**Hand-over after the visit to the packing hall**

The customer packs flat goods by hand and can't find people for the second shift. They want a compact top-load case packer: a cell with a small arm that lifts packs from their product line and stacks them in open cartons. We expect to sell 60 a year.

- **Packs:** 278 x 165 x 24 mm, 0.8 kg, lying in touching pairs, so only their top face is free. Heavier goods will follow: 10 kg a lift.
- **Cartons:** 430 x 300 x 315 mm, upright, with 135 mm flaps that tend to fall inwards. Their erector can deliver one on call.
- **Lines:** parallel. Packs arrive at 837 mm above the floor; cartons run at 575 mm.
- **Pace:** 10 lifts a minute averaged over carton changes, two shifts a day.
- **Room:** 1.8 x 2.6 m of floor, not counting the operator's aisle, and 2.2 m of height at any moment. The hall is rented, so nothing may be anchored to the floor. 300 kg at most in all, brought in by pallet truck.
- **Supply:** 220 V single phase, 2 kW; air at 0.6 MPa.
- **Surroundings:** dry, 5 to 35 °C, with cardboard dust.
- **Safety:** the customer builds the fence. Its gate switch and the line's stop buttons must stop our cell, and a stop must not drop a pack. Conveyor nips to EN 619.
- **Tooling:** they own other grippers, so the tool face must be ISO 9409-1-63-4-M6.
- **Cost:** 15,000 euros to make, including bought parts.

We build packaging machines, with our own machining, sheet metal, welding and assembly. The usual subcontractors cast, extrude, mould, print, grind and coat for us.

**Design reasoning**

**What one lift asks of the arm**

A carton holds twelve layers of pairs. At 10 lifts a minute that leaves 72 s for twelve lifts and a carton change. I plan 4.4 s a lift and about 7 s a change: 60 s, or 12 a minute.

The head travels 497 mm from belt to carton. In 0.8 s that needs 4 x 0.5 / 0.8² = 3.1 m/s². I cap every move and every ramped stop at 12 m/s², and that cap sets the loads.

**Two driven axes instead of four**

A bought four-axis robot would do the work, but with its controller it takes the larger part of 15,000 euros. A turning waist of our own adds a servo, a reducer and a large bearing.

Neither is needed if the goods come to the arm. A servo-driven belt sets each pair under one vertical plane, and a stop sets the carton there too. The arm then works only in that plane.

The elbow could carry its own motor. Servo and reducer weigh 9 kg, which 0.5 m out costs the shoulder 44 N m, a fifth of its rating. So both motors sit on the shoulder axis, facing each other. One turns the upper arm. The other turns a 160 mm crank, whose rod moves the forearm's 160 mm tail.

Two levelling rods and a bell crank keep the head level without a wrist motor.

**Reaching the carton's floor**

Upper arm and forearm are 500 mm each. The suction face hangs 369 mm below the wrist pin, so that at the first layer the wrist pin stays 84 mm above the carton's rim. For the first layer the forearm points 107° below level; its range ends at 110°.

**Torque, rod force and tubes**

- Each arm motor gives 2.4 N m x 100 x 0.9 = 216 N m, rated as 215. Its peak is held to the reducer's 430 N m.
- At full stretch about 21 kg hang on the elbow, 0.48 m out: 99 N m at the shoulder, plus the arm's own weight. The crank motor carries the forearm's share.
- The controller keeps crank and upper arm at least 33° apart. The drive rod then sees at most 430 / 0.16 / sin 33° = 4.9 kN. Two 6202 bearings in each eye stand 7.5 kN.
- That force acts 45 mm from the reducer's output face, a tilt of 220 N m there. The output bearings allow 430 N m, so their middle may lie up to 42 mm behind that face. Where it does lie, the reducer's maker must confirm before release.
- The drive rod, 30 x 1.5 mm tube, carries about 38 MPa past its vent hole.
- The upper arm, 100 x 3 mm tube, sees about 20 MPa of bending at its root at peak torque.

The arm's free pivots all run on sealed bearings, because two shifts leave little time for greasing. In each fork a sliding bush takes up the weldment's width, so the bearings are clamped whatever that width is.

**Standing without anchors**

A pedestal beside a separate cabinet takes more floor and gives the arm less weight to stand on. So the arm stands on its control cabinet, 1,010 x 322 mm and 1,090 mm high.

The carton's middle lies within the feet, because two 80 mm square outriggers run under the roller conveyor. The feet stand 810 x 800 mm apart. The pick point lies 422 mm outside them.

A stop at the 12 m/s² cap, over the carton, is the worst that the controller allows: 25 kg x 12 m/s² x 1.34 m = 400 N m. The cabinet's own weight holds an estimated 460 N m, which is thin. So two steel angles screw the roller conveyor's stringer to both outriggers. At least 32 of the conveyor's 70 kg or so then hang on them, 0.39 m or more inside the feet: 32 kg x 9.81 m/s² x 0.39 m = 120 N m more, 580 N m in all. Slots in the angles take up the levelling.

A stop on the brakes alone knows no such cap. The controller therefore holds the head to 1.5 m/s; the planned moves peak at 1.25. From there the 25 kg give off 28 J at most. Cabinet and arm, about 170 kg with their middle some 0.85 m up and 0.28 m inside the feet, must rise 45 mm to fall over, which takes 75 J. They may rock, but not fall.

**Holding packs by their top face**

Clamps can't enter between touching packs, so the head sucks. It has 24 holes of 1 mm behind foam cells of 22 mm, together 9,100 mm². Lifting 10 kg at 12 m/s² takes 218 N, or 24 kPa of vacuum. The small holes limit the leak where a cell stays uncovered.

The ejector sits in the wrist, close to the head. Its supply branches off ahead of the dump valve, so the vacuum survives a stop.

**Cartons with unruly flaps**

Fixed horns inside the flaps would block the next carton. Two 30 mm square bars therefore rock up and down, with fingers that hold the flaps outward. A 35 mm crank swinging 90° moves 49.5 mm, which suits a 50 mm cylinder. At 0.6 MPa its 25 mm bore gives 290 N, up to 10 N m for a light bar.

Seventeen chain-linked rollers move the carton at 12 m/min, driven by one 90 W gear motor. One roller stands back, which leaves 26 mm before the stop, so no finger is drawn in there.

The product belt has a 400 W servo at 15:1: 17 N m at the drum, or about 480 N of pull. Bent fillers close the drum nips to 4 mm.

**Making sixty a year**

Sixty a year doesn't repay casting patterns or press tools.

- **Frames and legs:** sawn steel tube, welded.
- **Cabinet skins, guards and covers:** laser-cut and bent sheet.
- **Cheeks, crank and bell crank:** laser-cut steel plate, machined only at seats, faces and threads.
- **Arm hubs, bosses and eyes:** turned or milled steel, welded to sawn tube. Bearing seats are bored after welding, because welding pulls them out of line.
- **Pins, shafts and spacers:** turned steel.
- **Wrist and stem:** machined aluminium, to keep the arm's end light. The stem is screwed at its top, where bending is greatest, since welding softens 6061-T6.
- **Suction box and slotted profile:** extrusions, sawn to length.
- **Belt bed and flap uprights:** bent aluminium sheet.

Servos, reducers, rollers, chains, bearings, cylinders, feet and switchgear are bought.

**Leads through a folding arm**

Motor leads rise through the bracket's foot. One air tube and one signal cable run inside both arm tubes, with a free loop at the shoulder and slack for the elbow. At the wrist they cross the pin's axis in an open bow between two gripping grommets. Conveyor leads lie in a duct and a trough. Leads that leave the cabinet unplug at their far ends.

**Putting it together**

1. Weld and coat the cabinet; fit the backplate with its gear.
2. Build the roller conveyor over the outriggers, screw its stringer to both, then add the flap unit.
3. Build the belt unit beside it.
4. Assemble the arm between its cheeks on the bench and bolt it to the cabinet's thick top plate.
5. Add motors, wrist and head, then hang the door.

Pins through the cheeks find the zero positions. Two hold-to-run buttons free the brakes for this.

**Check against the brief**

- **10 kg a lift:** to be tested. With the elbow rising at 12 m/s², its 21 kg ask 21 x 21.8 x 0.48 = 220 N m of the shoulder motor's 430. The upper arm's own share, the rotors' inertia and the crank motor's peak have still to be added, pose by pose. Counted cautiously, with the whole arm's moment on one motor, holding at full reach needs 224 N m against 215 rated, so long waits belong in a folded position.
- **10 lifts a minute, two shifts:** 12 planned; pace and weld life to be tested.
- **Packs and cartons:** the sizes fit, a pair of 278 x 330 mm in 294 x 424 mm inside the carton; grip and flap opening to be tested.
- **Line heights:** met, 837 and 575 mm.
- **Floor:** met, 1.60 x 2.29 m with the belt fully taken up.
- **Height:** met, 1.93 m at the wrist's ear, with the upper arm upright and the forearm raised to its limit.
- **300 kg:** to be tested. The specification says 273 kg, as the pieces add up; leads and hoses come on top, so the first cell goes on the scales. Pallet forks pass under the cabinet's skirt, 128 mm up; lifting is to be tested.
- **No anchors:** to be tested. It is 400 against 580 N m at the acceleration cap, and 28 against 75 J in a stop on the brakes alone. Both rest on estimated weights, so the first cell is to be stopped both ways with 10 kg on the head, while the feet are watched.
- **2 kW at 220 V:** to be tested. The motors' ratings add up to 1.99 kW and the 24 V supply can add 0.12 kW, before losses, though they don't all peak together. The draw over a full cycle must be worked out first; if it passes 2 kW, the controller's ramps must be made gentler.
- **Air at 0.6 MPa:** at that pressure the flap cylinders push with 290 N, but they spread the flaps on the pull, with 247 N. The force that stiff flaps ask isn't known yet and has to be measured; vacuum to be tested.
- **Dust and 35 °C:** a filter fan and a door seal are fitted; temperature to be tested.
- **Stops:** sockets take the gate switch and line buttons, and the vacuum stays on; to be tested. Our own buttons are on the far end wall, on the belt guard and on the roof above the door, all in series. Without the third, someone at the screen would have to reach 0.7 m aside and round a corner.
- **EN 619:** drum nips filled; assessment to be done.
- **Tool face:** met, four M6 on a 63 mm circle, with a 40 mm pilot and a 6 mm dowel hole.
- **15,000 euros:** not costed; the parts list must be priced before release. Two arm axes, passive levelling and laser-cut weldments serve it.

The raised screen flap would drop on a hand: with its panel it pulls 1.1 N m at its hinges. Two friction hinges of 1 N m each hold it at any angle, and the door hangs on the same kind.

Two more drawbacks remain. The arm must be held by hand while a brake is released, and nothing slows it if it slips: that need is missed. A relay that works only with the drives off must then close that motor's windings over resistors, so that the arm sinks slowly. Still to be worked out are the interlock that keeps the relay open while a drive is live, and the resistors' size, by trial with 10 kg on the head and with a push by hand. The model below has neither relay nor resistors, and that holds up its release. The lane has one stop, so it takes one carton at a time; that I accept.

design.py (build123d, millimetres) builds the pieces and their assembly, and ends with product, the parts list, where each made piece names the folder of its shop programs. Its other words: bodies: what moves as one, the first standing still; joins: how the copies of a body hold; joints: a tree, each at 0 in the pose drawn; stops: copies that meet at the end of a range; loops: pins that close a linkage; couples: gears, screws, belts and cables; cables: drawn only; order: each copy with the way it comes from, and how far; show: about six seconds of the product at work; yearly: how many are made in a year; spec: the ratings, loads, sizes and flows of such a product; drives: what moves each axis; tools: tool points with their payload. Part 1 of 6:

FILE: design.py
"""Top-load case packer: a two-axis linkage arm on its control cabinet, a product belt, a carton conveyor and a flap unit."""

import functools
import math

from build123d import *


# ---------------------------------------------------------------- standard parts
PITCH = {3: 0.5, 4: 0.7, 5: 0.8, 6: 1, 8: 1.25, 10: 1.5, 12: 1.75, 16: 2, 20: 2.5}
CLEAR = {3: 3.4, 4: 4.5, 5: 5.5, 6: 6.6, 8: 9, 10: 11}
CAP_HEAD = {3: (5.5, 2.5), 4: (7, 3), 5: (8.5, 4), 6: (10, 5), 8: (13, 6), 10: (16, 8)}  # head, key
BUTTON_HEAD = {3: (5.7, 1.65, 2), 4: (7.6, 2.2, 2.5), 5: (9.5, 2.75, 3), 6: (10.5, 3.3, 4), 8: (14, 4.4, 5)}  # head, height, key
CLINCH = {3: (4.2, 6.3, 1.5), 4: (5.4, 7.9, 2), 5: (6.4, 8.7, 2), 6: (8.7, 11, 4)}  # shank, body, height
RIVET_NUT_D, RIVET_NUT_LENGTH, RIVET_NUT_FLANGE = 7, 9, 1  # M5, as set
BEARINGS = {6902: (15, 28, 7), 6002: (15, 32, 9), 6202: (15, 35, 11), 6904: (20, 37, 9), 6905: (25, 42, 9)}
SHOULDER_BORE = {6902: 25, 6002: 28, 6202: 31, 6904: 33, 6905: 38}  # touches the outer ring only
SPACER_BORE = {6902: 15.5, 6002: 15.5, 6202: 15.5, 6904: 20.2, 6905: 25.2}
LEAD_IN, PRESS, PILOT_PLAY = 0.5, 0.02, 0.03
SEAT = {size: d - PRESS for size, (_, d, _) in BEARINGS.items()}  # N7
JOURNAL = {size: bore - 0.01 for size, (bore, _, _) in BEARINGS.items()}  # g6; a screw clamps the inner rings endwise
PANEL_HOLE = 22.3  # IEC 60947-5-1 operators


def polar(radius, count, start=0):
    return [(radius * math.cos(a), radius * math.sin(a)) for a in (math.radians(start + 360 * k / count) for k in range(count))]


def grid(us, vs):
    return [(u, v) for u in us for v in vs]


def both(size, middle=0):
    return (middle - size, middle + size)


def toward(length, angle):
    """A step in the plane of the arm."""
    return Vector(length * math.cos(math.radians(angle)), 0, length * math.sin(math.radians(angle)))


# ---------------------------------------------------------------- cabinet
SKIN = 1.2
BACK, FRONT, CAB_HALF, CAB_CORNER = -82, 240, 505, 60
CAB_MID = (BACK + FRONT) / 2
TOE, SKIRT, ROOF = 110, 128, 1090
TOE_START, TOE_END, TOE_RAMP = 16, 359, 16
OUTRIGGER, OUTRIGGER_WALL, OUTRIGGER_Y, OUTRIGGER_END = 80, 2.5, 400, -650
OUTRIGGER_LENGTH = FRONT - SKIN - OUTRIGGER_END
DECK = SKIRT + OUTRIGGER
FOOT_X = (-610, 200)
SOLE_LENGTH, SOLE_THICK, SOLE_NOSE = 228, 15, 38
CASTER_FROM_FOOT, CASTER_WHEEL, CASTER_TRAIL, CASTER_DROP = 145, 75, 20, 67
CASTER_HOLES = grid(both(29), both(29))
CAGE, CAGE_WALL, ARM_POST_WALL = 40, 1.5, 2.5  # inner frame
CAGE_X = (BACK + SKIN + CAGE / 2, FRONT - SKIN - CAGE / 2)
ARM_POST_Y, ARM_TIE_Y = 130, 80
ARM_PLATE_X, ARM_PLATE_HALF, ARM_PLATE_THICK = (-215, 0), 150, 12
CAGE_TOP = ROOF - ARM_PLATE_THICK
POST_LENGTH = CAGE_TOP - CAGE - DECK
TIE_LENGTH = CAGE_X[1] - CAGE_X[0] - CAGE
GUSSET_THICK, GUSSET_REACH, GUSSET_DROP = 8, 85, 135
GUSSET_Y = ARM_PLATE_HALF - GUSSET_THICK / 2
MOUNT_X, MOUNT_THICK = (-232, 3), 6
BUTTONS = [(160, y) for y in (-120, -40, 40, 120)]
ROOF_STOP = (160, 200)  # a stop button above the door, where the raised screen doesn't hide it
VENT, VENT_HOLE, VENT_Z, EXHAUST_Z = 150, 125, 918, 420
ISOLATOR_Z, ISOLATOR_PLATE = 743, 64
STOP_BUTTON_Z = 1000  # on the far end wall
RELEASE_AT = grid(both(50, CAB_MID), [930])  # under it, a button for each brake
MAINS_INLET, AIR_INLET = (40, 270), (160, 570)
SOCKETS = [(CAB_MID + 50 * k, 860) for k in (-1, 0, 1)]  # M12, for the fence's gate switch, the line's stop buttons and the carton erector
SHUT_OFF_AT, REGULATOR_AT, AIR_AXIS = (10, 680), (90, 680), 32  # outside, on the far end wall
GROMMET_HOLE, GROMMET_Z = 60, (995, 262)
ARM_PAIRS = {"motor": (16, 0, 8), "bus": (7, 12, 6), "rear port": (8, -20, 4), "front port": (15, -15, 4), "reed": (17, 11, 3)}  # y, z and size of the leads in the upper grommet, on both sides
ARM_LINES = {"signal": (5, -11, 5), "air": (-4, -11, 8)}
LANE_LEADS = {"motor": (0, 0, 8), "bus": (0, 9, 6), "gearmotor": (12, -8, 6), "stop": (-12, -8, 5), "carton": (-9, 0, 4), "pack": (9, 0, 4), "rear port": (-3, 20, 4), "front port": (3, 20, 4)}  # in the lower one
DOOR_HALF, DOOR_Z, DOOR_GAP, DOOR_DEPTH, REBATE = 332, (229, 993), 2, 15, 15
DOOR_HINGE_Z = (350, 870)
SEAL, SEAL_SQUEEZED = (10, 5), 3.5  # the door's edges press it on a rebate all round
REBATE_DEPTH = DOOR_DEPTH + SEAL_SQUEEZED
JAMB_LENGTH, JAMB_THICK = DOOR_Z[1] - DOOR_Z[0] - 1, 1.5
HINGE_LENGTH, HINGE_LEAF, HINGE_THICK, HINGE_SCREW = 45, 21, 4, (14, 14)
WINDOW_Y, WINDOW_Z = (-285, -17), (650, 941)
FLAP_Y, FLAP_Z = (-283, -29), (735, 939)
FLAP_MID = (sum(FLAP_Y) / 2, sum(FLAP_Z) / 2)
FLAP_HINGE_Y = both(100, FLAP_MID[0])
SCREEN, SCREEN_HOLE, SCREEN_DEPTH = (204, 145), (192, 138), 30  # 7 inch panel
GLASS_HALF, GLASS_UP, GLASS_ROOM = (92, 60), 2, 1.2
HANDLE_SPAN, HANDLE_DROP, HANDLE_WIRE, HANDLE_BEND = 190, 25, 8, 12
POCKET_Y, POCKET_Z, POCKET_DEPTH, POCKET_LIP = (-296, -6), (640, 964), 40, 18
POCKET_PORT, POCKET_PORT_D = (FLAP_Y[1] - 16, FLAP_MID[1] - 45), 20  # for the panel's lead
CATCH_AT, CATCH_D = (FLAP_MID[0], FLAP_Z[0] + 16), 16  # its magnet holds the flap on the bumper
POCKET_STUDS = grid(both(110, sum(POCKET_Y) / 2), (POCKET_Z[0] - 11, POCKET_Z[1] + 11))
PULL, PULL_HOLE = (213, 610), (34, 96)
LOCK, LOCK_HOLE, LOCK_DEPTH, LOCK_CAM = (292, 610), 19.2, REBATE_DEPTH + JAMB_THICK, 55
FLOOR_CLAMP, DOOR_CLAMP, CLAMP_HEIGHT = (135, -222), (-295, 315), 5  # hold the door's earth wire on both sides of the hinge
EARTH_BIGHT = (35, 60)  # its slack lies on the cabinet's floor
FLOOR_STUD, DOOR_STUD = (100, -280), (-317, DOOR_HINGE_Z[0])  # for the earth wires; the lower hinge covers the door's

# ---------------------------------------------------------------- switchgear, in y and z on the backplate
PANEL_X, PANEL_THICK, PANEL_HALF, PANEL_Z = CAGE_X[0] + CAGE / 2, 2, 265, (310, 950)
PANEL_SCREW_Z = (325, 540, 935)
RAIL_LENGTH, RAIL_Z = 500, 860
RAIL_SCREWS = (-240, 0, 240)
MODULES = {  # place along the rail, width, height, depth
    "Breaker": (-210, 36, 84, 72), "Contactor": (-160, 45, 78, 88), "Safety relay": (-55, 45, 100, 115),
    "Power supply": (35, 40, 125, 113), "Controller": (145, 150, 90, 78)}
CONTACTOR_PITCH = 50
DRIVE_SIZE, DRIVE_Z, DRIVE_Y, DRIVE_SCREW = (50, 160, 165), 660, (-90, -20, 50), 86
FILTER_AT, RESISTOR_AT, STARTER_AT = (-210, 660), (100, 660), (215, 660)
BOX_SCREW = 52
TERMINAL_RAIL, TERMINAL_AT = 180, (-150, 470)
BOARD_SIZE, BOARD_AT, BOARD_LIFT = (110, 70, 1.6), (40, 470), 6
BOARD_CORNER, BOARD_HOLE, BOARD_HOLES = 3, 3.2, grid(both(BOARD_SIZE[0] / 2 - 5), both(BOARD_SIZE[1] / 2 - 5))
BOARD_PLUGS = {"supply": (-36, 26), "signals": (26, 26), "brake 1": (-36, -26), "brake 2": (-22, -26), "safety": (-8, -26), "release": (-4, -9), "ejector": (30, -26)}
VALVES_AT, DUMP_VALVE_AT, AIR_SCREW, VALVE_SOCKET = (60, 360), (208, 420), 45, 6
EARTH_STUD = (-230, 380)

# ---------------------------------------------------------------- arm
SHOULDER = Vector(-128, 0, 1242)
UPPER_ARM, FOREARM, TAIL = 500, 500, 160
UPPER_ANGLE, CRANK_ANGLE = 143, 36
FORE_ANGLE = CRANK_ANGLE + 180
REAR_LEVER, FRONT_LEVER = toward(135, 35), toward(120, 142)
TOOL_OFFSET = 100
ELBOW = SHOULDER + toward(UPPER_ARM, UPPER_ANGLE)
WRIST = ELBOW + toward(FOREARM, FORE_ANGLE)
CRANK_PIN, TAIL_PIN = SHOULDER + toward(TAIL, CRANK_ANGLE), ELBOW + toward(TAIL, CRANK_ANGLE)

FOOT_SIZE, FOOT_HOLE = (170, 280, 20), 80
FOOT_TOP = ROOF + MOUNT_THICK + FOOT_SIZE[2]
CHEEK_HEIGHT = SHOULDER.Z - FOOT_TOP
FOOT_BOLTS = grid(both(72), both(126)) + grid(both(62), both(62))
FOOT_DOWELS = [(-25, -125), (25, 125)]
CHEEK_IN, CHEEK_THICK, CHEEK_R, EAR_R = 82, 15, 84, 27
CHEEK_OUT, CHEEK_MID = CHEEK_IN + CHEEK_THICK, CHEEK_IN + CHEEK_THICK / 2
CHEEK_SCREWS, CHEEK_DOWELS, KEY_HOLE = (-68, -15, 36), (-42, 64), 15  # a key reaches the screws from below, behind the cabinet
SUNK_SCREWS = grid(CHEEK_SCREWS, both(CHEEK_MID))
DOWEL_SLOT = (8, 6, 12)  # length, width, depth: each cheek's rear dowel stands in a hole, its front one in a slot that points at it
BRACE_X, BRACE_THICK, BRACE_HEIGHT, BRACE_TOE, BRACE_WEB = both(54), 15, 55, 38, 10
BRACE_SCREW_UP, BRACE_SCREW_OUT = 44, 30
BUFFER, BUFFER_AT = (30, 18), (68, 30)  # meets the crank 3 degrees past the end of its range
ARM_BUFFER_AT, ARM_BUFFER_POST, BACK_BUFFER_UP = (-70, 0), (30, 70), 46  # its two buffers catch the upper arm 3 degrees past each end of its range
BACK_STOP, STOP_LUG_REACH, STOP_LUG_TIP, STOP_LUG_THICK = 70, 92, 22, 12  # the upper arm's angle when the hub's lug meets its buffer
FOLD_STOP, FOLD_BUFFER_AT = 30, 80  # the angle from crank to upper arm when the crank's buffer meets the tube, and how far along it
MASTER_R, MASTER_ANGLE = 82, -35  # pins of 6 through the cheeks find the upper arm upright and the forearm level
LINE_CLIP_UP, LINE_CLIP_OUT, LINE_CLIP_SCREW = 14, 7, 12  # on the sides of the buffers' post

REDUCER_D, REDUCER_LENGTH, REDUCER_CONE, REDUCER_BACK_SCREWS = 115, 95, 12, polar(52, 8, 22.5)
REDUCER_NOSE, REDUCER_FLANGE, REDUCER_PILOT = (110, 22), (145, 8), 120  # the standard face of flange-output size 110, inside the cheek
REDUCER_SCREWS = polar(67.5, 8, 22.5)
OUTPUT_Y, OUTPUT_D, OUTPUT_PILOT = 45, 80, 40  # ISO 9409-1-63
OUTPUT_DOWEL, *OUTPUT_SCREWS = polar(31.5, 8)  # the dowel is pressed into hub or crank, and slides into the reducer's H7 hole
MOTOR_Y, ADAPTER_SQUARE, ADAPTER_PLUG_UP = 265, 27, 18
ARM_SERVO = dict(frame=80, length=145, pilot=70, circle=90, screw=6, shaft=19, reach=35)
BELT_SERVO = dict(frame=60, length=105, pilot=50, circle=70, screw=5, shaft=14, reach=30)
SERVO_FLANGE = 8

UPPER_D, UPPER_WALL = 100, 3
HUB_R, HUB_BORE, HUB_LENGTH, HUB_FLOOR, HUB_SPIGOT, HUB_HOLE = UPPER_D / 2, 82, 59, 12, 5, 20
UPPER_PLATE, UPPER_SPIGOT = 12, (UPPER_D - 2 * UPPER_WALL - 0.4, 3)  # the spigot centres the tube and backs its weld
FORK_HALF, FORK_R, FORK_TOP, FORK_UNDER, FORK_CORNER = 33, 38, 120, 175, 10
UPPER_PORT, UPPER_PORT_D = 100, 24  # cable way
BOSS_D, BOSS_OUT, BOSS_BORE = 50, 52, 30
SHAFT_FLANGE, SHAFT_SCREWS, SHAFT_NECK = 5, polar(20, 3), 47
END_WASHER = (20, 4)  # on the elbow shaft and the flap shafts
FORK_BORE, FORK_PLAY = 20, 0.02  # in each fork a shoulder on the pin and a sliding bush clamp the bearings, whatever the weldment's width
FORE_D, FORE_WALL = 60, 2.5
FORE_HUB_D, FORE_HUB_HALF, NOSE_HUB_D = 50, 31, 38
ELBOW_LAND, WRIST_LAND = (FORE_HUB_HALF - BEARINGS[size][2] for size in (6905, 6902))
FORE_PORT, FORE_PORT_SIZE = 75, (60, 24)  # cable way
FORE_VENT, FORE_VENT_D = FOREARM - 57, 7
NOSE_PORT, WRIST_PORT_D = FOREARM - 80, 20  # the lines leave the forearm's far side here
POT_PORT_ANGLE, POT_PORT_Z, WRIST_LOOP = 60, -55, 120  # where they enter the pot, and how far beside the arm they cross the wrist's axis
TAIL_NOTCH, TAIL_NOTCH_WIDTH = 97, 34
PIN_BOSS_D, TAIL_BOSS_LENGTH = 36, 13
VENT_HOLE_D, VENT_FROM_END = 4, 50

CRANK_THICK, CRANK_HUB_R, CRANK_TIP_R, CRANK_BELLY, CRANK_THROAT = 15, 45, 21, 92, 37
BELL_THICK, BELL_HUB_D, BELL_TIP_R, BELL_HUB_IN, BELL_BOSS = 10, 44, 15, 54, 3
BELL_ROOT_R, BELL_OUT = 23, CHEEK_IN + BELL_THICK
BELL_BEARINGS = (0, 15)  # from the inner end of the hub
EYE_D, EYE_LENGTH, EYE_SEAT, EYE_GAP = 35, 40, 12, 2
EYE_FACE = EYE_LENGTH / 2 + EYE_GAP
EYE_LAND = EYE_LENGTH / 2 - EYE_SEAT
PIN_HEAD = EYE_LAND + BEARINGS[6902][2]  # outer faces of the bearings in every eye
DRIVE_EYE_D, DRIVE_EYE_LENGTH, DRIVE_EYE_LAND = 42, 32, PIN_HEAD - BEARINGS[6202][2]  # 4.9 kN at the peak torque, against a static rating of 7.5
PIN_SEAT, PIN_FLANGE, ROD_SPACER_D = 2, 3, 27
LEVEL_Y = -(CHEEK_IN - EYE_FACE)
LEVEL_ROD_D, DRIVE_ROD_D, ROD_WALL = 25, 30, 1.5

POT_D, POT_WALL, POT_FLOOR, POT_SILL, POT_RIM, POT_CREST = 114.3, 4, -85, 3, 21, 50  # heights from the wrist pin
LUG_IN, LUG_THICK, LUG_R, WRIST_EAR_R = 32, 6, 18, 23
LUG_OUT, PLATE_BACK, PLATE_PLAY = LUG_IN + LUG_THICK, -147, 0.2
EAR_THICK, EAR_STEP, EAR_STEP_ANGLE, EAR_BLEND = 20, (-30, -LUG_R), 110, 3  # the ear is thick wherever the forearm leaves room
EAR_TONGUE = (10, 8)  # reaches through the pot's back wall
FORK_PIN_FLANGE, FORK_PIN_SCREWS = (36, 3), polar(14, 2, 90)
WRIST_PIN_END, TAIL_PIN_END, BUSH_FLOOR = 37, 31, 3
FLANGE_D, POT_FLOOR_THICK, FLANGE_THICK, FLANGE_PILOT, FLANGE_SPIGOT = 143, 8, 10, 40, 4
FLANGE_SCREWS, FLANGE_DOWEL = polar(45, 4, 45), (40, 0)
EJECTOR_SIZE, EJECTOR_AT, EJECTOR_SCREWS, EJECTOR_PORT, VACUUM_PORT = (22, 48, 53), (-33.5, 3.5), grid([0], both(17)), 6, (13, 0, 45)
STEM_D, STEM_BORE, STEM_GAP, STEM_SOCKET, STEM_COLLAR = 40, 20, 156, 3, (54, 2)
STEM_TOP_SCREWS, STEM_TOP_DOWEL = polar(15, 6), (0, 15)  # the stem is screwed, not welded, where it is bent most
STEM_FOOT, STEM_PILOT, STEM_RECESS, STEM_SCREWS, STEM_DOWEL = (80, 12), 40, 6, polar(31.5, 4, 45), (31.5, 0)  # ISO 9409-1-63-4-M6
SADDLE_SIZE, SADDLE_LEG, SADDLE_TOP, SADDLE_SINK, SADDLE_SPIGOT = (118, 100, 20), 14, 10, 7, 5
SADDLE_SCREWS, SADDLE_SLOTS, SADDLE_SLOT = grid(both(52), both(38)), grid(both(46), both(38)), (22, 10)
BOX_SIZE, BOX_WALL, BOX_COVER, BOX_RIB = (130, 290, 68), 3, 3, (18, 8)
BOX_GASKET, BOX_SQUEEZED = 1.5, 1.2
BOX_PORTS, BOX_DIMPLES, BOX_DIMPLE = grid(both(59), (-12, -40)), grid(both(25), both(120)), (4, 1)
SUCTION_HOLE, SUCTION_HOLES = 1, grid((-32, 0, 32), [32 * (k - 3.5) for k in range(8)])  # an uncovered hole leaks 8 l/min of the ejector's 100
FOAM_SIZE, FOAM_HOLE = (100, 264, 10), 22
FLANGE_Z = WRIST.Z + POT_FLOOR - POT_FLOOR_THICK
SADDLE_Z = FLANGE_Z - FLANGE_THICK - STEM_GAP - STEM_FOOT[1]
BOX_Z = SADDLE_Z - SADDLE_SIZE[2]
TOOL = Vector(WRIST.X - TOOL_OFFSET, 0, BOX_Z - BOX_SIZE[2] - FOAM_SIZE[2])

# ---------------------------------------------------------------- carton conveyor; x from its middle
LANE_X, LANE_HALF, LANE_END = -505, 230, 800
SIDE_Z, SIDE_FLANGE, SIDE_THICK, SIDE_END = (465, 585), 30, 2.5, 3
SIDE_MID = LANE_HALF + SIDE_FLANGE / 2
ROLLER_D, ROLLER_Z, FIRST_ROLLER, ROLLER_TUBE = 50, 550, -763, (-222, 160)
SPROCKET_X, SPROCKET_TEETH, SPROCKET_TIP, SPROCKET_HUB, SPROCKET_WIDTH = (183, 208), 13, 58, 41, 7  # 08B
CHAIN_PITCH, LOOP_LINKS, SHORT_LINKS, LONG_LINKS, MOTOR_LINKS = 12.7, 28, 24, 32, 38
LINKS = [LOOP_LINKS] * 9 + [SHORT_LINKS, LONG_LINKS] + [LOOP_LINKS] * 5  # under the carton one roller stands back, a finger's 25 from the stopper
CENTRES = {links: (links - SPROCKET_TEETH) * CHAIN_PITCH / 2 for links in (*LINKS, MOTOR_LINKS)}
ROLLER_COUNT = len(LINKS) + 1
ROLLER_Y = [FIRST_ROLLER + sum(CENTRES[links] for links in LINKS[:k]) for k in range(ROLLER_COUNT)]
COVER_EDGE, COVER_TAB, COVER_SCREWS = 167, 84, (-780, -540, 0, 540, 780)
LANE_TIE, LANE_TIE_Z, LANE_TIE_Y, LANE_TIE_SCREWS = (40, 20), 485, (-765, 610), both(10)
TRAY_X, TRAY_Z, TRAY_THICK, TRAY_SCREW_X = 163, LANE_TIE_Z + LANE_TIE[1] / 2, 2, 200  # shuts the chains in from below and between the rollers
COMB_Z, HUB_NOTCH = (540, SIDE_Z[1] - 1), SPROCKET_HUB + 4  # the comb shuts the tray's notches over the rollers
COMB_SCREWS = [((ROLLER_Y[k] + ROLLER_Y[k + 1]) / 2, ROLLER_Z + 20) for k in (0, 4, 8, 11, 15)]
END_HOLES, END_SLOTS = (-39, -3, 21, 36), grid(both(780), [511])
LEG_SIZE, LEG_WALL, LEG_Y, LEG_SOLE, LEG_PLUG = (30, 40), 2, 671, 79, 10
LEG_CAP, LEG_CAP_SCREWS, LEG_CAP_X = (120, 6), both(45), 2
RUNG_Z, RUNG_HEIGHT, RUNG_HOLES = 203, 30, grid((*both(15), *both(15, 195)), [0])
STRINGER_Z, STRINGER_SCREWS, STRINGER_PLATE, LEG_SPARE_HOLE = 245, both(37), (98, 10), 136
LEG_SLEEVE = (10, 7, LEG_SIZE[1] - LEG_WALL)
BALLAST_SIZE, BALLAST_THICK, BALLAST_SLOT = (36, 60, 50), 4, 16  # angles that tie the stringer to both outriggers, so that the conveyor's weight holds the cabinet down
BALLAST_X = LANE_X + SIDE_MID + LEG_SIZE[0] / 2 + RIVET_NUT_FLANGE
BALLAST_DOWN, BALLAST_BACK = grid([22], both(15)), grid(both(15), [STRINGER_Z - DECK - RIVET_NUT_FLANGE])  # screws into the outrigger and into the stringer
DUCT_X, DUCT_SIZE, DUCT_END, DUCT_THICK = -192, (55, 60), 780, SKIN
DUCT_SCREWS, DUCT_PORTS, DUCT_PORT = (-752, 0, 752), (60, 600), (30, 20)
DUCT_HOLES = grid(both(762), (15, 33))
GEARMOTOR_X, GEARMOTOR_Z, GEARMOTOR_FRAME, GEARMOTOR_PLATE = 160, ROLLER_Z - CENTRES[MOTOR_LINKS], 90, 4
GEARMOTOR_DROP, CHAIN_TENSION = -18, 6  # the standard gearhead's middle lies below its shaft; it slides in the bracket
GEARMOTOR_SCREWS = [(y, z + GEARMOTOR_DROP) for y, z in polar(52, 4, 45)]
CHAIN_GUARD_X, CHAIN_GUARD_Z, CHAIN_GUARD_SCREWS = (5, 44, 68), (-42, TRAY_Z - 1 - GEARMOTOR_Z), grid([58], both(25, -5))  # from the gear motor's face
CARTON_X, CARTON_SIZE, CARTON_FLAP, CARTON_WALL, CARTON_LEAN = -30, (300, 430, 315), 135, 3, 2
GUIDE_GAP, GUIDE_Z, GUIDE_THICK, GUIDE_LIP, GUIDE_END, GUIDE_FLARE, GUIDE_ANGLE = 152, (612, 662), 2, 20, 780, 60, 12
POST_X, POST_Y, POST_D, POST_Z = 300, 520, 25, (488, 665)
GUIDE_ROD_D, GUIDE_ROD_LENGTH, GUIDE_ROD_Z = 12, 266, 645
POST_BLOCK, POST_BLOCK_Z, POST_BLOCK_NOSE, POST_BLOCK_SCREWS = (40, 30), 555, 22, both(10)
STOPPER_SIZE, STOPPER_PLATE, STOPPER_SHUT, STOPPER_STROKE = (93, 42, 67.5), (91, 38, 10), 83.5, 30  # body, plate and retracted height of the MGPM 25 pattern
STOPPER_RODS, STOPPER_ROD_D, STOPPER_SCREWS, BLADE_SCREWS = grid(both(32), [0]), 16, grid(both(41), both(15)), grid(both(39), both(13))
STOPPER_BLADE, STOPPER_TIE, STOPPER_TIE_SCREWS = (92, 40, 20), (50, 15), both(15)  # the tie hangs under the rails; the blade stands 23.5 over the rollers, or 6.5 under them
STOPPER_Y, STOPPER_PORT_Z, STOPPER_PORT = (CARTON_SIZE[1] + STOPPER_BLADE[1]) / 2, (11, 50), 9
EYE_BRACKET, EYE_BRACKET_SCREWS, CARTON_EYE, PACK_EYE = (24, 88, 4), (-43, -63), (202, 598), (150, 852)

# ---------------------------------------------------------------- flap unit
UPRIGHT_Y, UPRIGHT_THICK, UPRIGHT_BEND, UPRIGHT_Z = 305, 5, 8, (590, 1087)
UPRIGHT_X, UPRIGHT_FLANGE, UPRIGHT_EDGE, UPRIGHT_KNEE, UPRIGHT_HEEL = -341, 358, -247, 900, 690
UPRIGHT_SLOT_Y, UPRIGHT_SLOT_Z, UPRIGHT_SLOT = 338, (660, 781, 902, 1023), 111
UPRIGHT_BOLT_Z, POST_SLEEVE = (610, 672), (14, 9, 39)
SLANT_SLOT, WINDOW_SLOT = ((-238, 809), 158, 28, -60), ((-215, 652), 156, 54, 0)  # middle, length, width, angle
TOP_RAIL_X, TOP_RAIL_Z, TOP_RAIL_LIP, TOP_RAIL_THICK = -265, 1029, 20, 3
STAY_Y, STAY_WIDTH, STAY_THICK, STAY_SCREW_X, STAY_SCREW_Z = 120, 30, 6, -178, 1048  # tie the top rail to the arm plate
PROFILE_SIZE, PROFILE_Z, PROFILE_HALF = (40, 80), 878, 350
PROFILE_SLOT_Z = both(20, PROFILE_Z)
BAR_Y, BAR_Z, BAR_SIZE, BAR_X = 212, 1090, 30, (-826, -383)
BAR_SOCKET, BAR_SCREWS = (25, 47), (-396, -413)
CARRIER_PACKER, CARRIER_THICK, CARRIER_BOTTOM, CARRIER_TOE = 30, 12, 833, 45
CARRIER_X = UPRIGHT_X + CARRIER_PACKER
HOUSING_D, HOUSING_LENGTH, HOUSING_SCREWS = 50, 70, polar(20.5, 4, 45)
LEVER_X, LEVER_THICK, LEVER_LENGTH, LEVER_ANGLE, LEVER_FLAT = -296, 8, 35, 45, 6
LEVER_PIN = (LEVER_LENGTH * math.cos(math.radians(LEVER_ANGLE)), -LEVER_LENGTH * math.sin(math.radians(LEVER_ANGLE)))
CYLINDER_X, CYLINDER_PIVOT, CYLINDER_D, CYLINDER_BODY, CYLINDER_STROKE = -280, (32, -245), 30, 126, 50
ROD_EYE, REAR_EYE, EYE_PLAY = (10, 14), (8, 16), 0.4  # bore and width, ISO 8139 and ISO 6432
CYLINDER_SPAN = math.dist(LEVER_PIN, CYLINDER_PIVOT)
CARTON_MID = LANE_X + CARTON_X
FINGER_OUT, FINGER_WIDTH, FINGER_THICK, FINGER_DROP, FINGER_LEAN = 96, 38, 3, 100, 14
CLAMP_PLAY, CLAMP_BACK, CLAMP_JAW = 0.2, 3, 8
CLAMP_SCREWS = grid(both(12), both(BAR_SIZE / 2 + CLAMP_JAW / 2))
SPREADER_D, SPREADER_DROP, SPREADER_OUT, SPREADER_BEND = 6, 55, 43.5, 9
SPREADER_LEG, SPREADER_ANGLE, SPREADER_TILT = 135, 15, 5  # the tip enters 30 inside the wall, and the slant wedges the long flap out
CLAMP_LEVER_TURN = (215, 215, 35, 35)  # with the bars raised, the handles stay 10 above flaps of 150

# ---------------------------------------------------------------- product belt; x from its middle
BELT_X, BELT_HALF, BELT_THICK, BED_HALF, BED_THICK, BED_BEND = -1020, 175, 2, 205, 3, 4
DRUM_D, DRUM_WALL, DRUM_HALF, DRUM_Z, DRUM_Y = 70, 3, 183, 800, (-885, 1235)
DRUM_CROWN, DRUM_TAPER, DRUM_SEAT = 1, 90, 65  # the crown keeps the belt in the middle
BED_TOP, BED_BOTTOM, BED_SHORT, BED_SPARE_HOLE = DRUM_Z + DRUM_D / 2, 763, (47, 59), (-75, 778)
STUB_D, STUB_PLUG, STUB_RIM, STUB_END, DRIVE_STUB_END = 20, 12, 3, 235, 237
DRIVE_JOURNAL, PULLEY_WASHER_D = STUB_D + 0.01, 30  # k5, as the ring turns under its load; an end screw clamps pulley, spacer and ring on the shoulder
BEARING_COVER, BEARING_COVER_SCREWS = (58, 3), polar(24, 3, 180)
HEAD_PLATE_THICK, HEAD_NOSE, HEAD_TAIL, HEAD_TOP = 12, 70, (135, 188), 838  # the shorter tail is the drive plate's
HEAD_FACE = BED_HALF - BED_THICK
PLATE_SCREWS = grid((65, 115, 175), both(15))
HEAD_SCREWS, TAIL_SCREWS = PLATE_SCREWS[:4], PLATE_SCREWS[2:]
UNIT_BOLTS, UNIT_FLANGE, UNIT_WIDTH = both(35.5), 11, 26  # KFL004 flange unit
TAKE_UP, TAKE_UP_BLOCK, TAKE_UP_OUT, TAKE_UP_SCREW = 74, (14, 20, 16), 7, 80
TAKE_UP_TRAVEL = (-12, 32)  # of the tail drum, from where the belt is stretched by 0.3 per cent
NIP_GAP, NIP_THICK, NIP_WEB, NIP_TAB, NIP_SCREWS = 4, 1.5, BED_SHORT[1] + TAKE_UP_TRAVEL[1], (133, 15), grid((104, 126), [0])  # EN 619 fillers, from the drum's axis
TROUGH_Y, TROUGH_Z, TROUGH_OUT, TROUGH_THICK = (-570, 920), (766, 782, 812), 24, 1.5  # carries the leads outside the bed
TROUGH_SCREWS = grid((-545, -65, 415, 895), [TROUGH_Z[0] + 7])
BELT_LEG, BELT_LEG_WALL, BELT_LEG_Y, BELT_LEG_Z = (35, 70), 1.5, (-655, 1005), (62, 742)
BELT_LEG_X = BED_HALF - BELT_LEG[0] / 2
HANGER_Z, HANGER_THICK, HANGER_SLOTS, HANGER_SCREW_Z = (696, 806), 4, both(19), 785
BELT_MOTOR = (75, -122)  # from the head drum
BELT_REDUCER_LENGTH, BELT_REDUCER_SQUARE, BELT_REDUCER_FLANGE, BELT_REDUCER_SEAM = 128, 30, 10, 30
BELT_REDUCER_PILOT, BELT_REDUCER_SCREWS, BELT_SHAFT = 50, polar(35, 4, 45), (14, 35)  # the square flange's screws lie clear of pulley and belt
BELT_TENSION, PILOT_POCKET, SHAFT_SLOT = 6, (BELT_REDUCER_PILOT + 0.5, 3.5), 20  # the reducer slides in the drive plate
JACK_BLOCK, JACK_UP, JACK_OUT, JACK_SCREW, JACK_BLOCK_SCREWS = (14, 40, 12), 43, 7, 30, grid(both(14), [0])  # its screw pushes the flange down
PULLEY_X, PULLEY_WIDTH, PULLEY_D, PULLEY_FLANGE, PULLEY_HUB = -215.5, 17, (70.5, 46.6), 1.5, (40, 12)  # 5MGT, 45 and 30 teeth
KEYS, DRUM_KEY, DRUM_KEY_AT = {20: (6, 2.5), 14: (5, 2)}, 28, 221  # DIN 6885: width, and height above the shaft
GUARD_OUTLINE = [(-67, 53), (-67, -27), (34, -172), (150, -172), (150, 53)]
GUARD_POST, GUARD_POSTS, GUARD_DEPTH, GUARD_LIP = 65, [(-57, -25), (90, -60)], 62, 12
BELT_STOP_AT, GUARD_PORT = (85, 5), (30, 5)  # a second stop button on the guard's outer face, and the way out for its lead
PACK_SIZE, PACK_X = (278, 165, 24), -1036


# ================================================================ features
PLANES = {"x": Plane.YZ, "y": Plane.XZ, "z": Plane.XY}
X, Y, Z = Vector(1, 0, 0), Vector(0, 1, 0), Vector(0, 0, 1)
CENTRE = [(0, 0)]


def across(axis, at):
    """The sketch plane square to an axis: (y, z) across x, (x, z) across y, (x, y) across z."""
    return PLANES[axis].offset(-at if axis == "y" else at)


def block(x, y, z, mode=Mode.ADD):
    with Locations(tuple(sum(span) / 2 for span in (x, y, z))):
        Box(*(abs(b - a) for a, b in (x, y, z)), mode=mode)


def cut(x, y, z):
    block(x, y, z, Mode.SUBTRACT)


def bosses(d, axis, start, end, spots=CENTRE, mode=Mode.ADD):
    with Locations(across(axis, (start + end) / 2)), Locations(*spots):
        Cylinder(d / 2, abs(end - start), mode=mode)


def holes(d, axis, start, end, spots=CENTRE):
    bosses(d, axis, start, end, spots, Mode.SUBTRACT)


def tapped(m, axis, mouth, end, spots=CENTRE):
    """Blind threads, drilled three pitches deeper."""
    holes(m, axis, mouth, end, spots)
    holes(m - PITCH[m] if m != 8 else 6.8, axis, end, end + math.copysign(3 * PITCH[m], end - mouth), spots)


def seats(d, axis, mouth, end, spots=CENTRE):
    """Fitting bores with a lead-in at the mouth."""
    holes(d, axis, mouth, end, spots)
    inward = math.copysign(1, end - mouth)
    radii = (d / 2 + LEAD_IN, d / 2)[:: int(-inward if axis == "y" else inward)]
    with Locations(across(axis, mouth + inward * LEAD_IN / 2)), Locations(*spots):
        Cone(*radii, LEAD_IN, mode=Mode.SUBTRACT)


def half_section(profile):
    """Corners (diameter, z) of a turned piece; a third number is a chamfer."""
    with BuildSketch(Plane.XZ) as section:
        Polygon(*[(d / 2, z) for d, z, *_ in profile], align=None)
        for d, z, *size in profile:
            if size:
                chamfer(section.vertices().sort_by_distance((d / 2, z))[0], size[0])
    return section.sketch


def beside(line, t, closed=False):
    """The corners of a line t to the left of the given one."""
    points = [Vector(p) for p in line]
    ends = points[1:] + points[:1] if closed else points[1:]
    left = [Z.cross(b - a).normalized() for a, b in zip(points, ends)]
    pairs = zip(left[-1:] + left, left) if closed else zip(left[:1] + left, left + left[-1:])
    return [p + (m + n) * (t / (1 + m.dot(n))) for p, (m, n) in zip(points, pairs)]


def bent(plane, line, t, r):
    """The section of a bent sheet: line is one face, the metal lies to its left, r is the inside radius."""
    face, other = [Vector(p) for p in line], beside(line, t)
    with BuildSketch(plane) as section:
        Polygon(*face, *other[::-1], align=None)
        for k in range(1, len(face) - 1):
            left = (face[k] - face[k - 1]).cross(face[k + 1] - face[k]).Z > 0
            for corner, outside in ((face[k], left), (other[k], not left)):
                fillet(section.vertices().sort_by_distance(corner)[0], r + t * outside)
    return section.sketch


def tray(plane, outline, depth, t, relief=0):
    """A sheet on the plane with a flange on each side of its anticlockwise outline; the corners stay open."""
    floor = beside(outline, 2 * t, closed=True)
    with BuildSketch(plane) as base:
        Polygon(*floor, align=None)
    extrude(base.sketch, t, dir=plane.z_dir)
    corners = [plane.from_local_coords(p) for p in floor]
    for a, b in zip(corners, corners[1:] + corners[:1]):
        along = (b - a).normalized()
        side = Plane(a + along * relief, x_dir=along.cross(plane.z_dir), z_dir=-along)
        extrude(bent(side, [(-t, 0), (2 * t, 0), (2 * t, depth)], t, t), (b - a).length - 2 * relief, dir=along)


def lobes(a, ra, b, rb):
    """Two circles and what lies between their tangents."""
    a, b = Vector(a), Vector(b)
    along = (b - a).normalized()
    spread = math.degrees(math.acos((ra - rb) / (b - a).length))
    left, right = along.rotate(Axis.Z, spread), along.rotate(Axis.Z, -spread)
    return Face(Wire([
        Edge.make_three_point_arc(a + left * ra, a - along * ra, a + right * ra), Edge.make_line(a + right * ra, b + right * rb),
        Edge.make_three_point_arc(b + right * rb, b + along * rb, b + left * rb), Edge.make_line(b + left * rb, a + left * ra)]))


def flat(v):
    return (v.X, v.Z)


def box_section(plane, w, h, wall):
    with BuildSketch(plane) as section:
        RectangleRounded(w, h, 1.5 * wall)
        RectangleRounded(w - 2 * wall, h - 2 * wall, 0.5 * wall, mode=Mode.SUBTRACT)
    return section.sketch


def ring(plane, d, bore):
    with BuildSketch(plane) as section:
        Circle(d / 2)
        Circle(bore / 2, mode=Mode.SUBTRACT)
    return section.sketch


def hexagon(flats, z):
    with BuildSketch(Plane.XY.offset(z)) as section:
        RegularPolygon(flats / 2, 6, major_radius=False)
    return section.sketch


def rounded(plane, us, vs, r):
    with BuildSketch(plane) as section:
        with Locations((sum(us) / 2, sum(vs) / 2)):
            RectangleRounded(abs(us[1] - us[0]), abs(vs[1] - vs[0]), r)
    return section.sketch


def slots(plane, spots, length, width, angle=0):
    with BuildSketch(plane) as section:
        with Locations(*spots):
            SlotOverall(length, width, rotation=angle)
    return section.sketch


def shifted(spots, u, v):
    return [(a + u, b + v) for a, b in spots]


# ================================================================ fasteners and bearings
@functools.cache
def cap_screw(m, length):
    head, key = CAP_HEAD[m]
    with BuildPart() as screw:
        revolve(half_section([(0, -length), (m, -length, 0.3), (m, 0), (head, 0), (head, m, m / 10), (0, m)]), Axis.Z)
        extrude(hexagon(key, m), -0.55 * m, mode=Mode.SUBTRACT)
    return screw.part


@functools.cache
def button_screw(m, length):
    head, height, key = BUTTON_HEAD[m]
    with BuildPart() as screw:
        with BuildSketch(Plane.XZ):
            with BuildLine():
                Polyline((0.7 * key, height), (0, height), (0, -length), (m / 2, -length), (m / 2, 0), (head / 2, 0), (head / 2, 0.15 * height))
                RadiusArc((0.7 * key, height), (head / 2, 0.15 * height), 0.7 * head)
            make_face()
        revolve(axis=Axis.Z)
        extrude(hexagon(key, height), -0.7 * height, mode=Mode.SUBTRACT)
    return screw.part


@functools.cache
def sunk_screw(m, length):
    with BuildPart() as screw:
        revolve(half_section([(0, -length), (m, -length, 0.4), (m, -0.62 * m), (2.24 * m, 0), (0, 0)]), Axis.Z)
        extrude(hexagon(0.625 * m, 0), -0.45 * m, mode=Mode.SUBTRACT)
    return screw.part


@functools.cache
def hex_screw(m, length, flats, height):
    with BuildPart() as screw:
        revolve(half_section([(0, -length), (m, -length, 0.5), (m, 0), (0, 0)]), Axis.Z)
        extrude(hexagon(flats, 0), height)
    return screw.part


@functools.cache
def set_screw(m, length):
    with BuildPart() as screw:
        revolve(half_section([(0, -length), (m, -length, 0.6), (m, 0), (0, 0)]), Axis.Z)
        extrude(hexagon(m / 2, 0), -m / 2, mode=Mode.SUBTRACT)
    return screw.part


@functools.cache
def nut(m, flats, height):
    with BuildPart() as part:
        extrude(hexagon(flats, 0), height)
        holes(m, "z", 0, height)
    return part.part


@functools.cache
def washer(bore, d, thick):
    with BuildPart() as part:
        extrude(ring(Plane.XY, d, bore), thick)
    return part.part


@functools.cache
def dowel(d, length):
    with BuildPart() as pin:
        revolve(half_section([(0, 0), (d, 0, 0.6), (d, length, 0.6), (0, length)]), Axis.Z)
    return pin.part


def race(size):
    """Outside diameter of a bearing's inner ring."""
    bore, d, _ = BEARINGS[size]
    return round(bore + 0.32 * (d - bore), 1)


def inner_ring(size):
    return washer(BEARINGS[size][0], race(size), BEARINGS[size][2])


@functools.cache
def outer_ring(size):
    _, d, width = BEARINGS[size]
    seal, lip = SHOULDER_BORE[size] - 0.5, race(size) + 0.6
    with BuildPart() as part:
        revolve(half_section([(d, 0), (d, width), (seal, width), (seal, width - 0.3), (lip, width - 0.3), (lip, 0.3), (seal, 0.3), (seal, 0)]), Axis.Z)
    return part.part


def clinch_nut(m):
    shank, d, height = CLINCH[m]
    with BuildPart() as part:
        revolve(half_section([(m, -0.9), (shank, -0.9), (shank, 0), (d, 0), (d, height), (m, height)]), Axis.Z)
    return part.part


def make_rivet_nut():
    """The bulge behind the wall is left out"""
    d, end, top = RIVET_NUT_D, -RIVET_NUT_LENGTH, RIVET_NUT_FLANGE
    with BuildPart() as part:
        revolve(half_section([(5, end), (d, end, 0.4), (d, 0), (d + 3, 0), (d + 3, top), (5.4, top), (5.4, -3), (5, -3)]), Axis.Z)
    return part.part


def make_crush_sleeve(d, bore, length):
    """Carries a bolt's pull across a hollow section."""
    with BuildPart() as sleeve:
        extrude(ring(Plane.XY, d, bore), length)
    return sleeve.part


def make_cable_bush(d, wall, leads=()):
    """A membrane grips the leads that it is pierced for."""
    with BuildPart() as bush:
        revolve(half_section([(d - 3, 1.5), (d + 4, 1.5, 0.5), (d + 4, 0), (d, 0), (d, -wall - 4), (d - 3, -wall - 4)]), Axis.Z)
        for x in both(d / 2):
            block(both(0.6, x), both(2), (-wall - 4, -wall - 0.1))
        if leads:
            bosses(d - 3, "z", -1.5, 1.5)
        for y, _, size in leads:
            holes(size, "z", -1.5, 1.5, [(0, y)])
    return bush.part


def make_stud(m, length):
    with BuildPart() as stud:
        revolve(half_section([(0, 0), (m, 0), (m, length, 0.4), (0, length)]), Axis.Z)
    return stud.part


def make_spacer(size, length):
    """Lies against the inner rings of that bearing only."""
    bore, d = SPACER_BORE[size], math.floor(race(size) * 2) / 2
    with BuildPart() as spacer:
        revolve(half_section([(bore, 0), (d, 0), (d, length), (bore, length)]), Axis.Z)
    return spacer.part


def make_levelling_foot(d, rim, cone, neck, m, flats, hex_z, top):
    with BuildPart() as foot:
        revolve(half_section([(0, 0), (d, 0, 1), (d, rim), (neck, cone), (m, cone + 3), (m, top), (0, top)]), Axis.Z)
        extrude(hexagon(flats, hex_z[0]), hex_z[1] - hex_z[0])
    return foot.part


# ================================================================ cabinet frame
def make_outrigger():
    with BuildPart() as tube:
        extrude(box_section(Plane.YZ, OUTRIGGER, OUTRIGGER, OUTRIGGER_WALL), OUTRIGGER_LENGTH)
        holes(22, "z", -OUTRIGGER / 2, 0, [(x - OUTRIGGER_END, 0) for x in FOOT_X])  # for the stems of the feet
        holes(RIVET_NUT_D, "z", 0, OUTRIGGER / 2, shifted(BALLAST_DOWN, BALLAST_X - OUTRIGGER_END, 0))
    return tube.part


def make_tube_plug():
    inside = OUTRIGGER / 2 - OUTRIGGER_WALL
    with BuildPart() as plug:
        extrude(rounded(Plane.YZ, both(OUTRIGGER / 2), both(OUTRIGGER / 2), 1.5 * OUTRIGGER_WALL), -3)
        extrude(rounded(Plane.YZ, both(inside), both(inside), 1.5), 14)
        extrude(rounded(Plane.YZ, both(inside - 2), both(inside - 2), 1), 14, mode=Mode.SUBTRACT)
    return plug.part


def make_sole_plate():
    with BuildPart() as plate:
        extrude(rounded(Plane.XY, (-SOLE_NOSE, SOLE_LENGTH - SOLE_NOSE), both(OUTRIGGER / 2), 3), SOLE_THICK)
        holes(20, "z", 0, SOLE_THICK)
        extrude(slots(Plane.XY, [(CASTER_FROM_FOOT / 2 - 4, 0)], 70, 44), SOLE_THICK, mode=Mode.SUBTRACT)  # saves weight
        holes(8, "z", 0, SOLE_THICK, shifted(CASTER_HOLES, CASTER_FROM_FOOT, 0))
    return plate.part


def cage_tube(length, wall=CAGE_WALL):
    extrude(box_section(Plane.XY, CAGE, CAGE, wall), length)


def make_cage_tube(length):
    with BuildPart() as tube:
        cage_tube(length)
        holes(4, "y", 0, CAGE / 2, [(0, length / 2)])  # weld vent
    return tube.part


def make_rear_post():
    with BuildPart() as post:
        cage_tube(POST_LENGTH)
        holes(CLEAR[8], "x", -CAGE / 2, 0, [(0, z - DECK) for z in UPRIGHT_BOLT_Z])
        holes(POST_SLEEVE[0] + 0.5, "x", 0, CAGE / 2, [(0, z - DECK) for z in UPRIGHT_BOLT_Z])
    return post.part


def make_arm_post():
    with BuildPart() as post:
        cage_tube(POST_LENGTH, ARM_POST_WALL)
        holes(RIVET_NUT_D, "x", 0, CAGE / 2, [(0, z - DECK) for z in PANEL_SCREW_Z])
    return post.part


def make_arm_plate():
    with BuildPart() as plate:
        extrude(rounded(Plane.XY, [x - SHOULDER.X for x in ARM_PLATE_X], both(ARM_PLATE_HALF), 3), -ARM_PLATE_THICK)
        holes(FOOT_HOLE - 20, "z", 0, -ARM_PLATE_THICK)  # cable way
        holes(10, "z", 0, -ARM_PLATE_THICK, FOOT_BOLTS)
        holes(KEY_HOLE, "z", 0, -ARM_PLATE_THICK, SUNK_SCREWS)
        holes(6, "z", 0, -ARM_PLATE_THICK, grid([STAY_SCREW_X - SHOULDER.X], both(STAY_Y)))
        seats(8 - PRESS, "z", 0, -ARM_PLATE_THICK, FOOT_DOWELS)
    return plate.part


def make_mounting_plate():
    with BuildPart() as plate:
        extrude(rounded(Plane.XY, [x - SHOULDER.X for x in MOUNT_X], both(ARM_PLATE_HALF + 2), 8), MOUNT_THICK)
        holes(FOOT_HOLE - 20, "z", 0, MOUNT_THICK)  # cable way
        holes(CLEAR[10], "z", 0, MOUNT_THICK, FOOT_BOLTS)
        holes(KEY_HOLE, "z", 0, MOUNT_THICK, SUNK_SCREWS)
        holes(CLEAR[8], "z", 0, MOUNT_THICK, FOOT_DOWELS)
    return plate.part

def make_gusset():
    with BuildPart() as gusset:
        with BuildSketch(Plane.XZ):
            Polygon((0, 0), (-GUSSET_REACH, 0), (-GUSSET_REACH, -6), (-6, -GUSSET_DROP), (0, -GUSSET_DROP), align=None)
        extrude(amount=GUSSET_THICK / 2, both=True)
    return gusset.part


def make_caster_fork():
    with BuildPart() as fork:
        extrude(rounded(Plane.XY, both(38), both(38), 6), -4)
        holes(CLEAR[8], "z", 0, -4, CASTER_HOLES)
        bosses(48, "z", -4, -20)
        for y in (-19, 16):
            with BuildSketch(across("y", y)):
                add(lobes((0, -28), 16, (CASTER_TRAIL, -CASTER_DROP), 11))
            extrude(amount=3, dir=Y)
        bosses(10, "y", -22, 22, [(CASTER_TRAIL, -CASTER_DROP)])
    return fork.part


def make_caster_wheel():
    with BuildPart() as wheel:
        revolve(half_section([(10.2, -15.5), (24, -15.5), (28, -9), (54, -9), (58, -15), (CASTER_WHEEL, -15, 3), (CASTER_WHEEL, 15, 3), (58, 15), (54, 9), (28, 9), (24, 15.5), (10.2, 15.5)]), Axis.Z)
    return wheel.part


# ================================================================ cabinet shell, about the middle of its floor line
def hinge_screws(along, line, side):
    """Screws of one leaf: (along the pin, across it)."""
    return [(along + step, line + side * HINGE_SCREW[1]) for step in both(HINGE_SCREW[0])]


DOOR_PIN = -DOOR_HALF + DOOR_GAP / 2
FLAP_PIN = (FLAP_Z[1] + WINDOW_Z[1]) / 2
JAMB_SCREWS, DOOR_SCREWS = ([(y, z) for at in DOOR_HINGE_Z for z, y in hinge_screws(at, DOOR_PIN, side)] for side in (-1, 1))
AIR_UNIT_SCREWS = shifted(grid([0], both(AIR_SCREW)), *SHUT_OFF_AT) + shifted(grid(both(AIR_SCREW), [0]), *REGULATOR_AT)
FLAP_SCREWS, LINTEL_SCREWS = ([spot for at in FLAP_HINGE_Y for spot in hinge_screws(at, FLAP_PIN, side)] for side in (-1, 1))


def end_wrap(side):
    """One end of the shell, rolled round both corners, with the toe at its front corner."""
    line = [(BACK, side * DOOR_HALF), (BACK, side * CAB_HALF), (FRONT, side * CAB_HALF), (FRONT, side * DOOR_HALF)][::-side]
    extrude(bent(across("z", TOE), line, SKIN, CAB_CORNER - SKIN), ROOF - SKIN - TOE, dir=Z)
    with BuildSketch(Plane.XZ) as rear:
        Polygon((BACK, TOE), (TOE_START, TOE), (TOE_START - TOE_RAMP, SKIRT), (BACK, SKIRT), align=None)
    extrude(rear.sketch, CAB_HALF, both=True, mode=Mode.SUBTRACT)
    with BuildSketch(across("x", FRONT)) as front:
        Polygon((0, TOE), (side * TOE_END, TOE), (side * (TOE_END - TOE_RAMP), SKIRT), (0, SKIRT), align=None)
    extrude(front.sketch, SKIN, both=True, mode=Mode.SUBTRACT)
    cut((BACK, BACK + SKIN), both(OUTRIGGER / 2 + 1, side * OUTRIGGER_Y), (TOE, DECK + 1))
    holes(CLEAR[8], "x", BACK, BACK + SKIN, [(side * OUTRIGGER_Y, z) for z in UPRIGHT_BOLT_Z])


def make_near_wrap():
    wall = (-CAB_HALF, SKIN - CAB_HALF)
    with BuildPart() as wrap:
        end_wrap(-1)
        cut(both(VENT_HOLE / 2, CAB_MID), wall, both(VENT_HOLE / 2, VENT_Z))
        holes(PANEL_HOLE, "y", *wall, [(CAB_MID, ISOLATOR_Z)])
        holes(CLEAR[4], "x", FRONT - SKIN, FRONT, JAMB_SCREWS)
    return wrap.part


def make_far_wrap():
    wall = (CAB_HALF - SKIN, CAB_HALF)
    with BuildPart() as wrap:
        end_wrap(1)
        cut(both(VENT_HOLE / 2, CAB_MID), wall, both(VENT_HOLE / 2, EXHAUST_Z))
        holes(PANEL_HOLE, "y", *wall, [(CAB_MID, STOP_BUTTON_Z), *RELEASE_AT])
        holes(16.5, "y", *wall, [MAINS_INLET, AIR_INLET, *SOCKETS])
        holes(CLINCH[4][0], "y", *wall, AIR_UNIT_SCREWS)
    return wrap.part


def make_back_panel():
    wall = (BACK, BACK + SKIN)
    with BuildPart() as panel:
        block(wall, both(DOOR_HALF), (SKIRT, ROOF - SKIN))
        cut(wall, both(ARM_PLATE_HALF + 0.5), (CAGE_TOP - 0.5, ROOF))
        for y in both(GUSSET_Y):
            cut(wall, both(GUSSET_THICK / 2 + 0.5, y), (CAGE_TOP - GUSSET_DROP - 5, ROOF))
        holes(GROMMET_HOLE, "x", *wall, [(0, z) for z in GROMMET_Z])
    return panel.part


def make_door_rail(height):
    """Header or sill, from the edge of the opening; its rebate runs between those of the jambs."""
    with BuildPart() as rail:
        extrude(bent(Plane.XZ, [(-REBATE_DEPTH, -REBATE), (-REBATE_DEPTH, 0), (0, 0), (0, height)], SKIN, SKIN), DOOR_HALF, both=True)
        for side in (-1, 1):
            cut(both(SKIN, -REBATE_DEPTH), (side * (DOOR_HALF - REBATE - 0.5), side * DOOR_HALF), (-REBATE, SKIN))
    return rail.part


def make_door_seal():
    (width, thick), ys, zs = SEAL, both(DOOR_HALF - JAMB_THICK), (DOOR_Z[0] + JAMB_THICK, DOOR_Z[1] - JAMB_THICK)
    with BuildPart() as seal:
        block((0, thick), ys, zs)
        cut((0, thick), both(ys[1] - width), (zs[0] + width, zs[1] - width))
    return seal.part


def make_roof():
    with BuildPart() as roof:
        extrude(rounded(Plane.XY, (BACK, FRONT), both(CAB_HALF), CAB_CORNER), -SKIN)
        cut((BACK, ARM_PLATE_X[1] + 0.5), both(ARM_PLATE_HALF + 0.5), (-SKIN, 0))
        holes(PANEL_HOLE, "z", -SKIN, 0, [*BUTTONS, ROOF_STOP])
    return roof.part


def make_floor():
    inset = SKIN + 0.5
    with BuildPart() as floor:
        extrude(rounded(Plane.XY, (BACK + inset, FRONT - inset), both(CAB_HALF - inset), CAB_CORNER - inset), SKIN)
        for x, y in grid(CAGE_X, both(OUTRIGGER_Y)) + grid(CAGE_X[:1], both(ARM_POST_Y)):
            cut(both(CAGE / 2 + 0.5, x), both(CAGE / 2 + 0.5, y), (0, SKIN))
        holes(6, "z", 0, SKIN, [FLOOR_STUD])
    return floor.part


JAMB_MID = sum(DOOR_Z) / 2


def make_jamb():
    """Behind the wrap, from its rebate to the front post: one carries the hinges, the lock's cam turns behind the other."""
    back, width = SKIN - REBATE_DEPTH, OUTRIGGER_Y - CAGE / 2 - DOOR_HALF
    with BuildPart() as jamb:
        extrude(bent(Plane.XY, [(back, -REBATE), (back, 0), (0, 0), (0, width), (back, width)], JAMB_THICK, JAMB_THICK), JAMB_LENGTH / 2, both=True)
        holes(CLINCH[4][0], "x", -JAMB_THICK, 0, [(-y - DOOR_HALF, JAMB_MID - z) for y, z in JAMB_SCREWS])
    return jamb.part
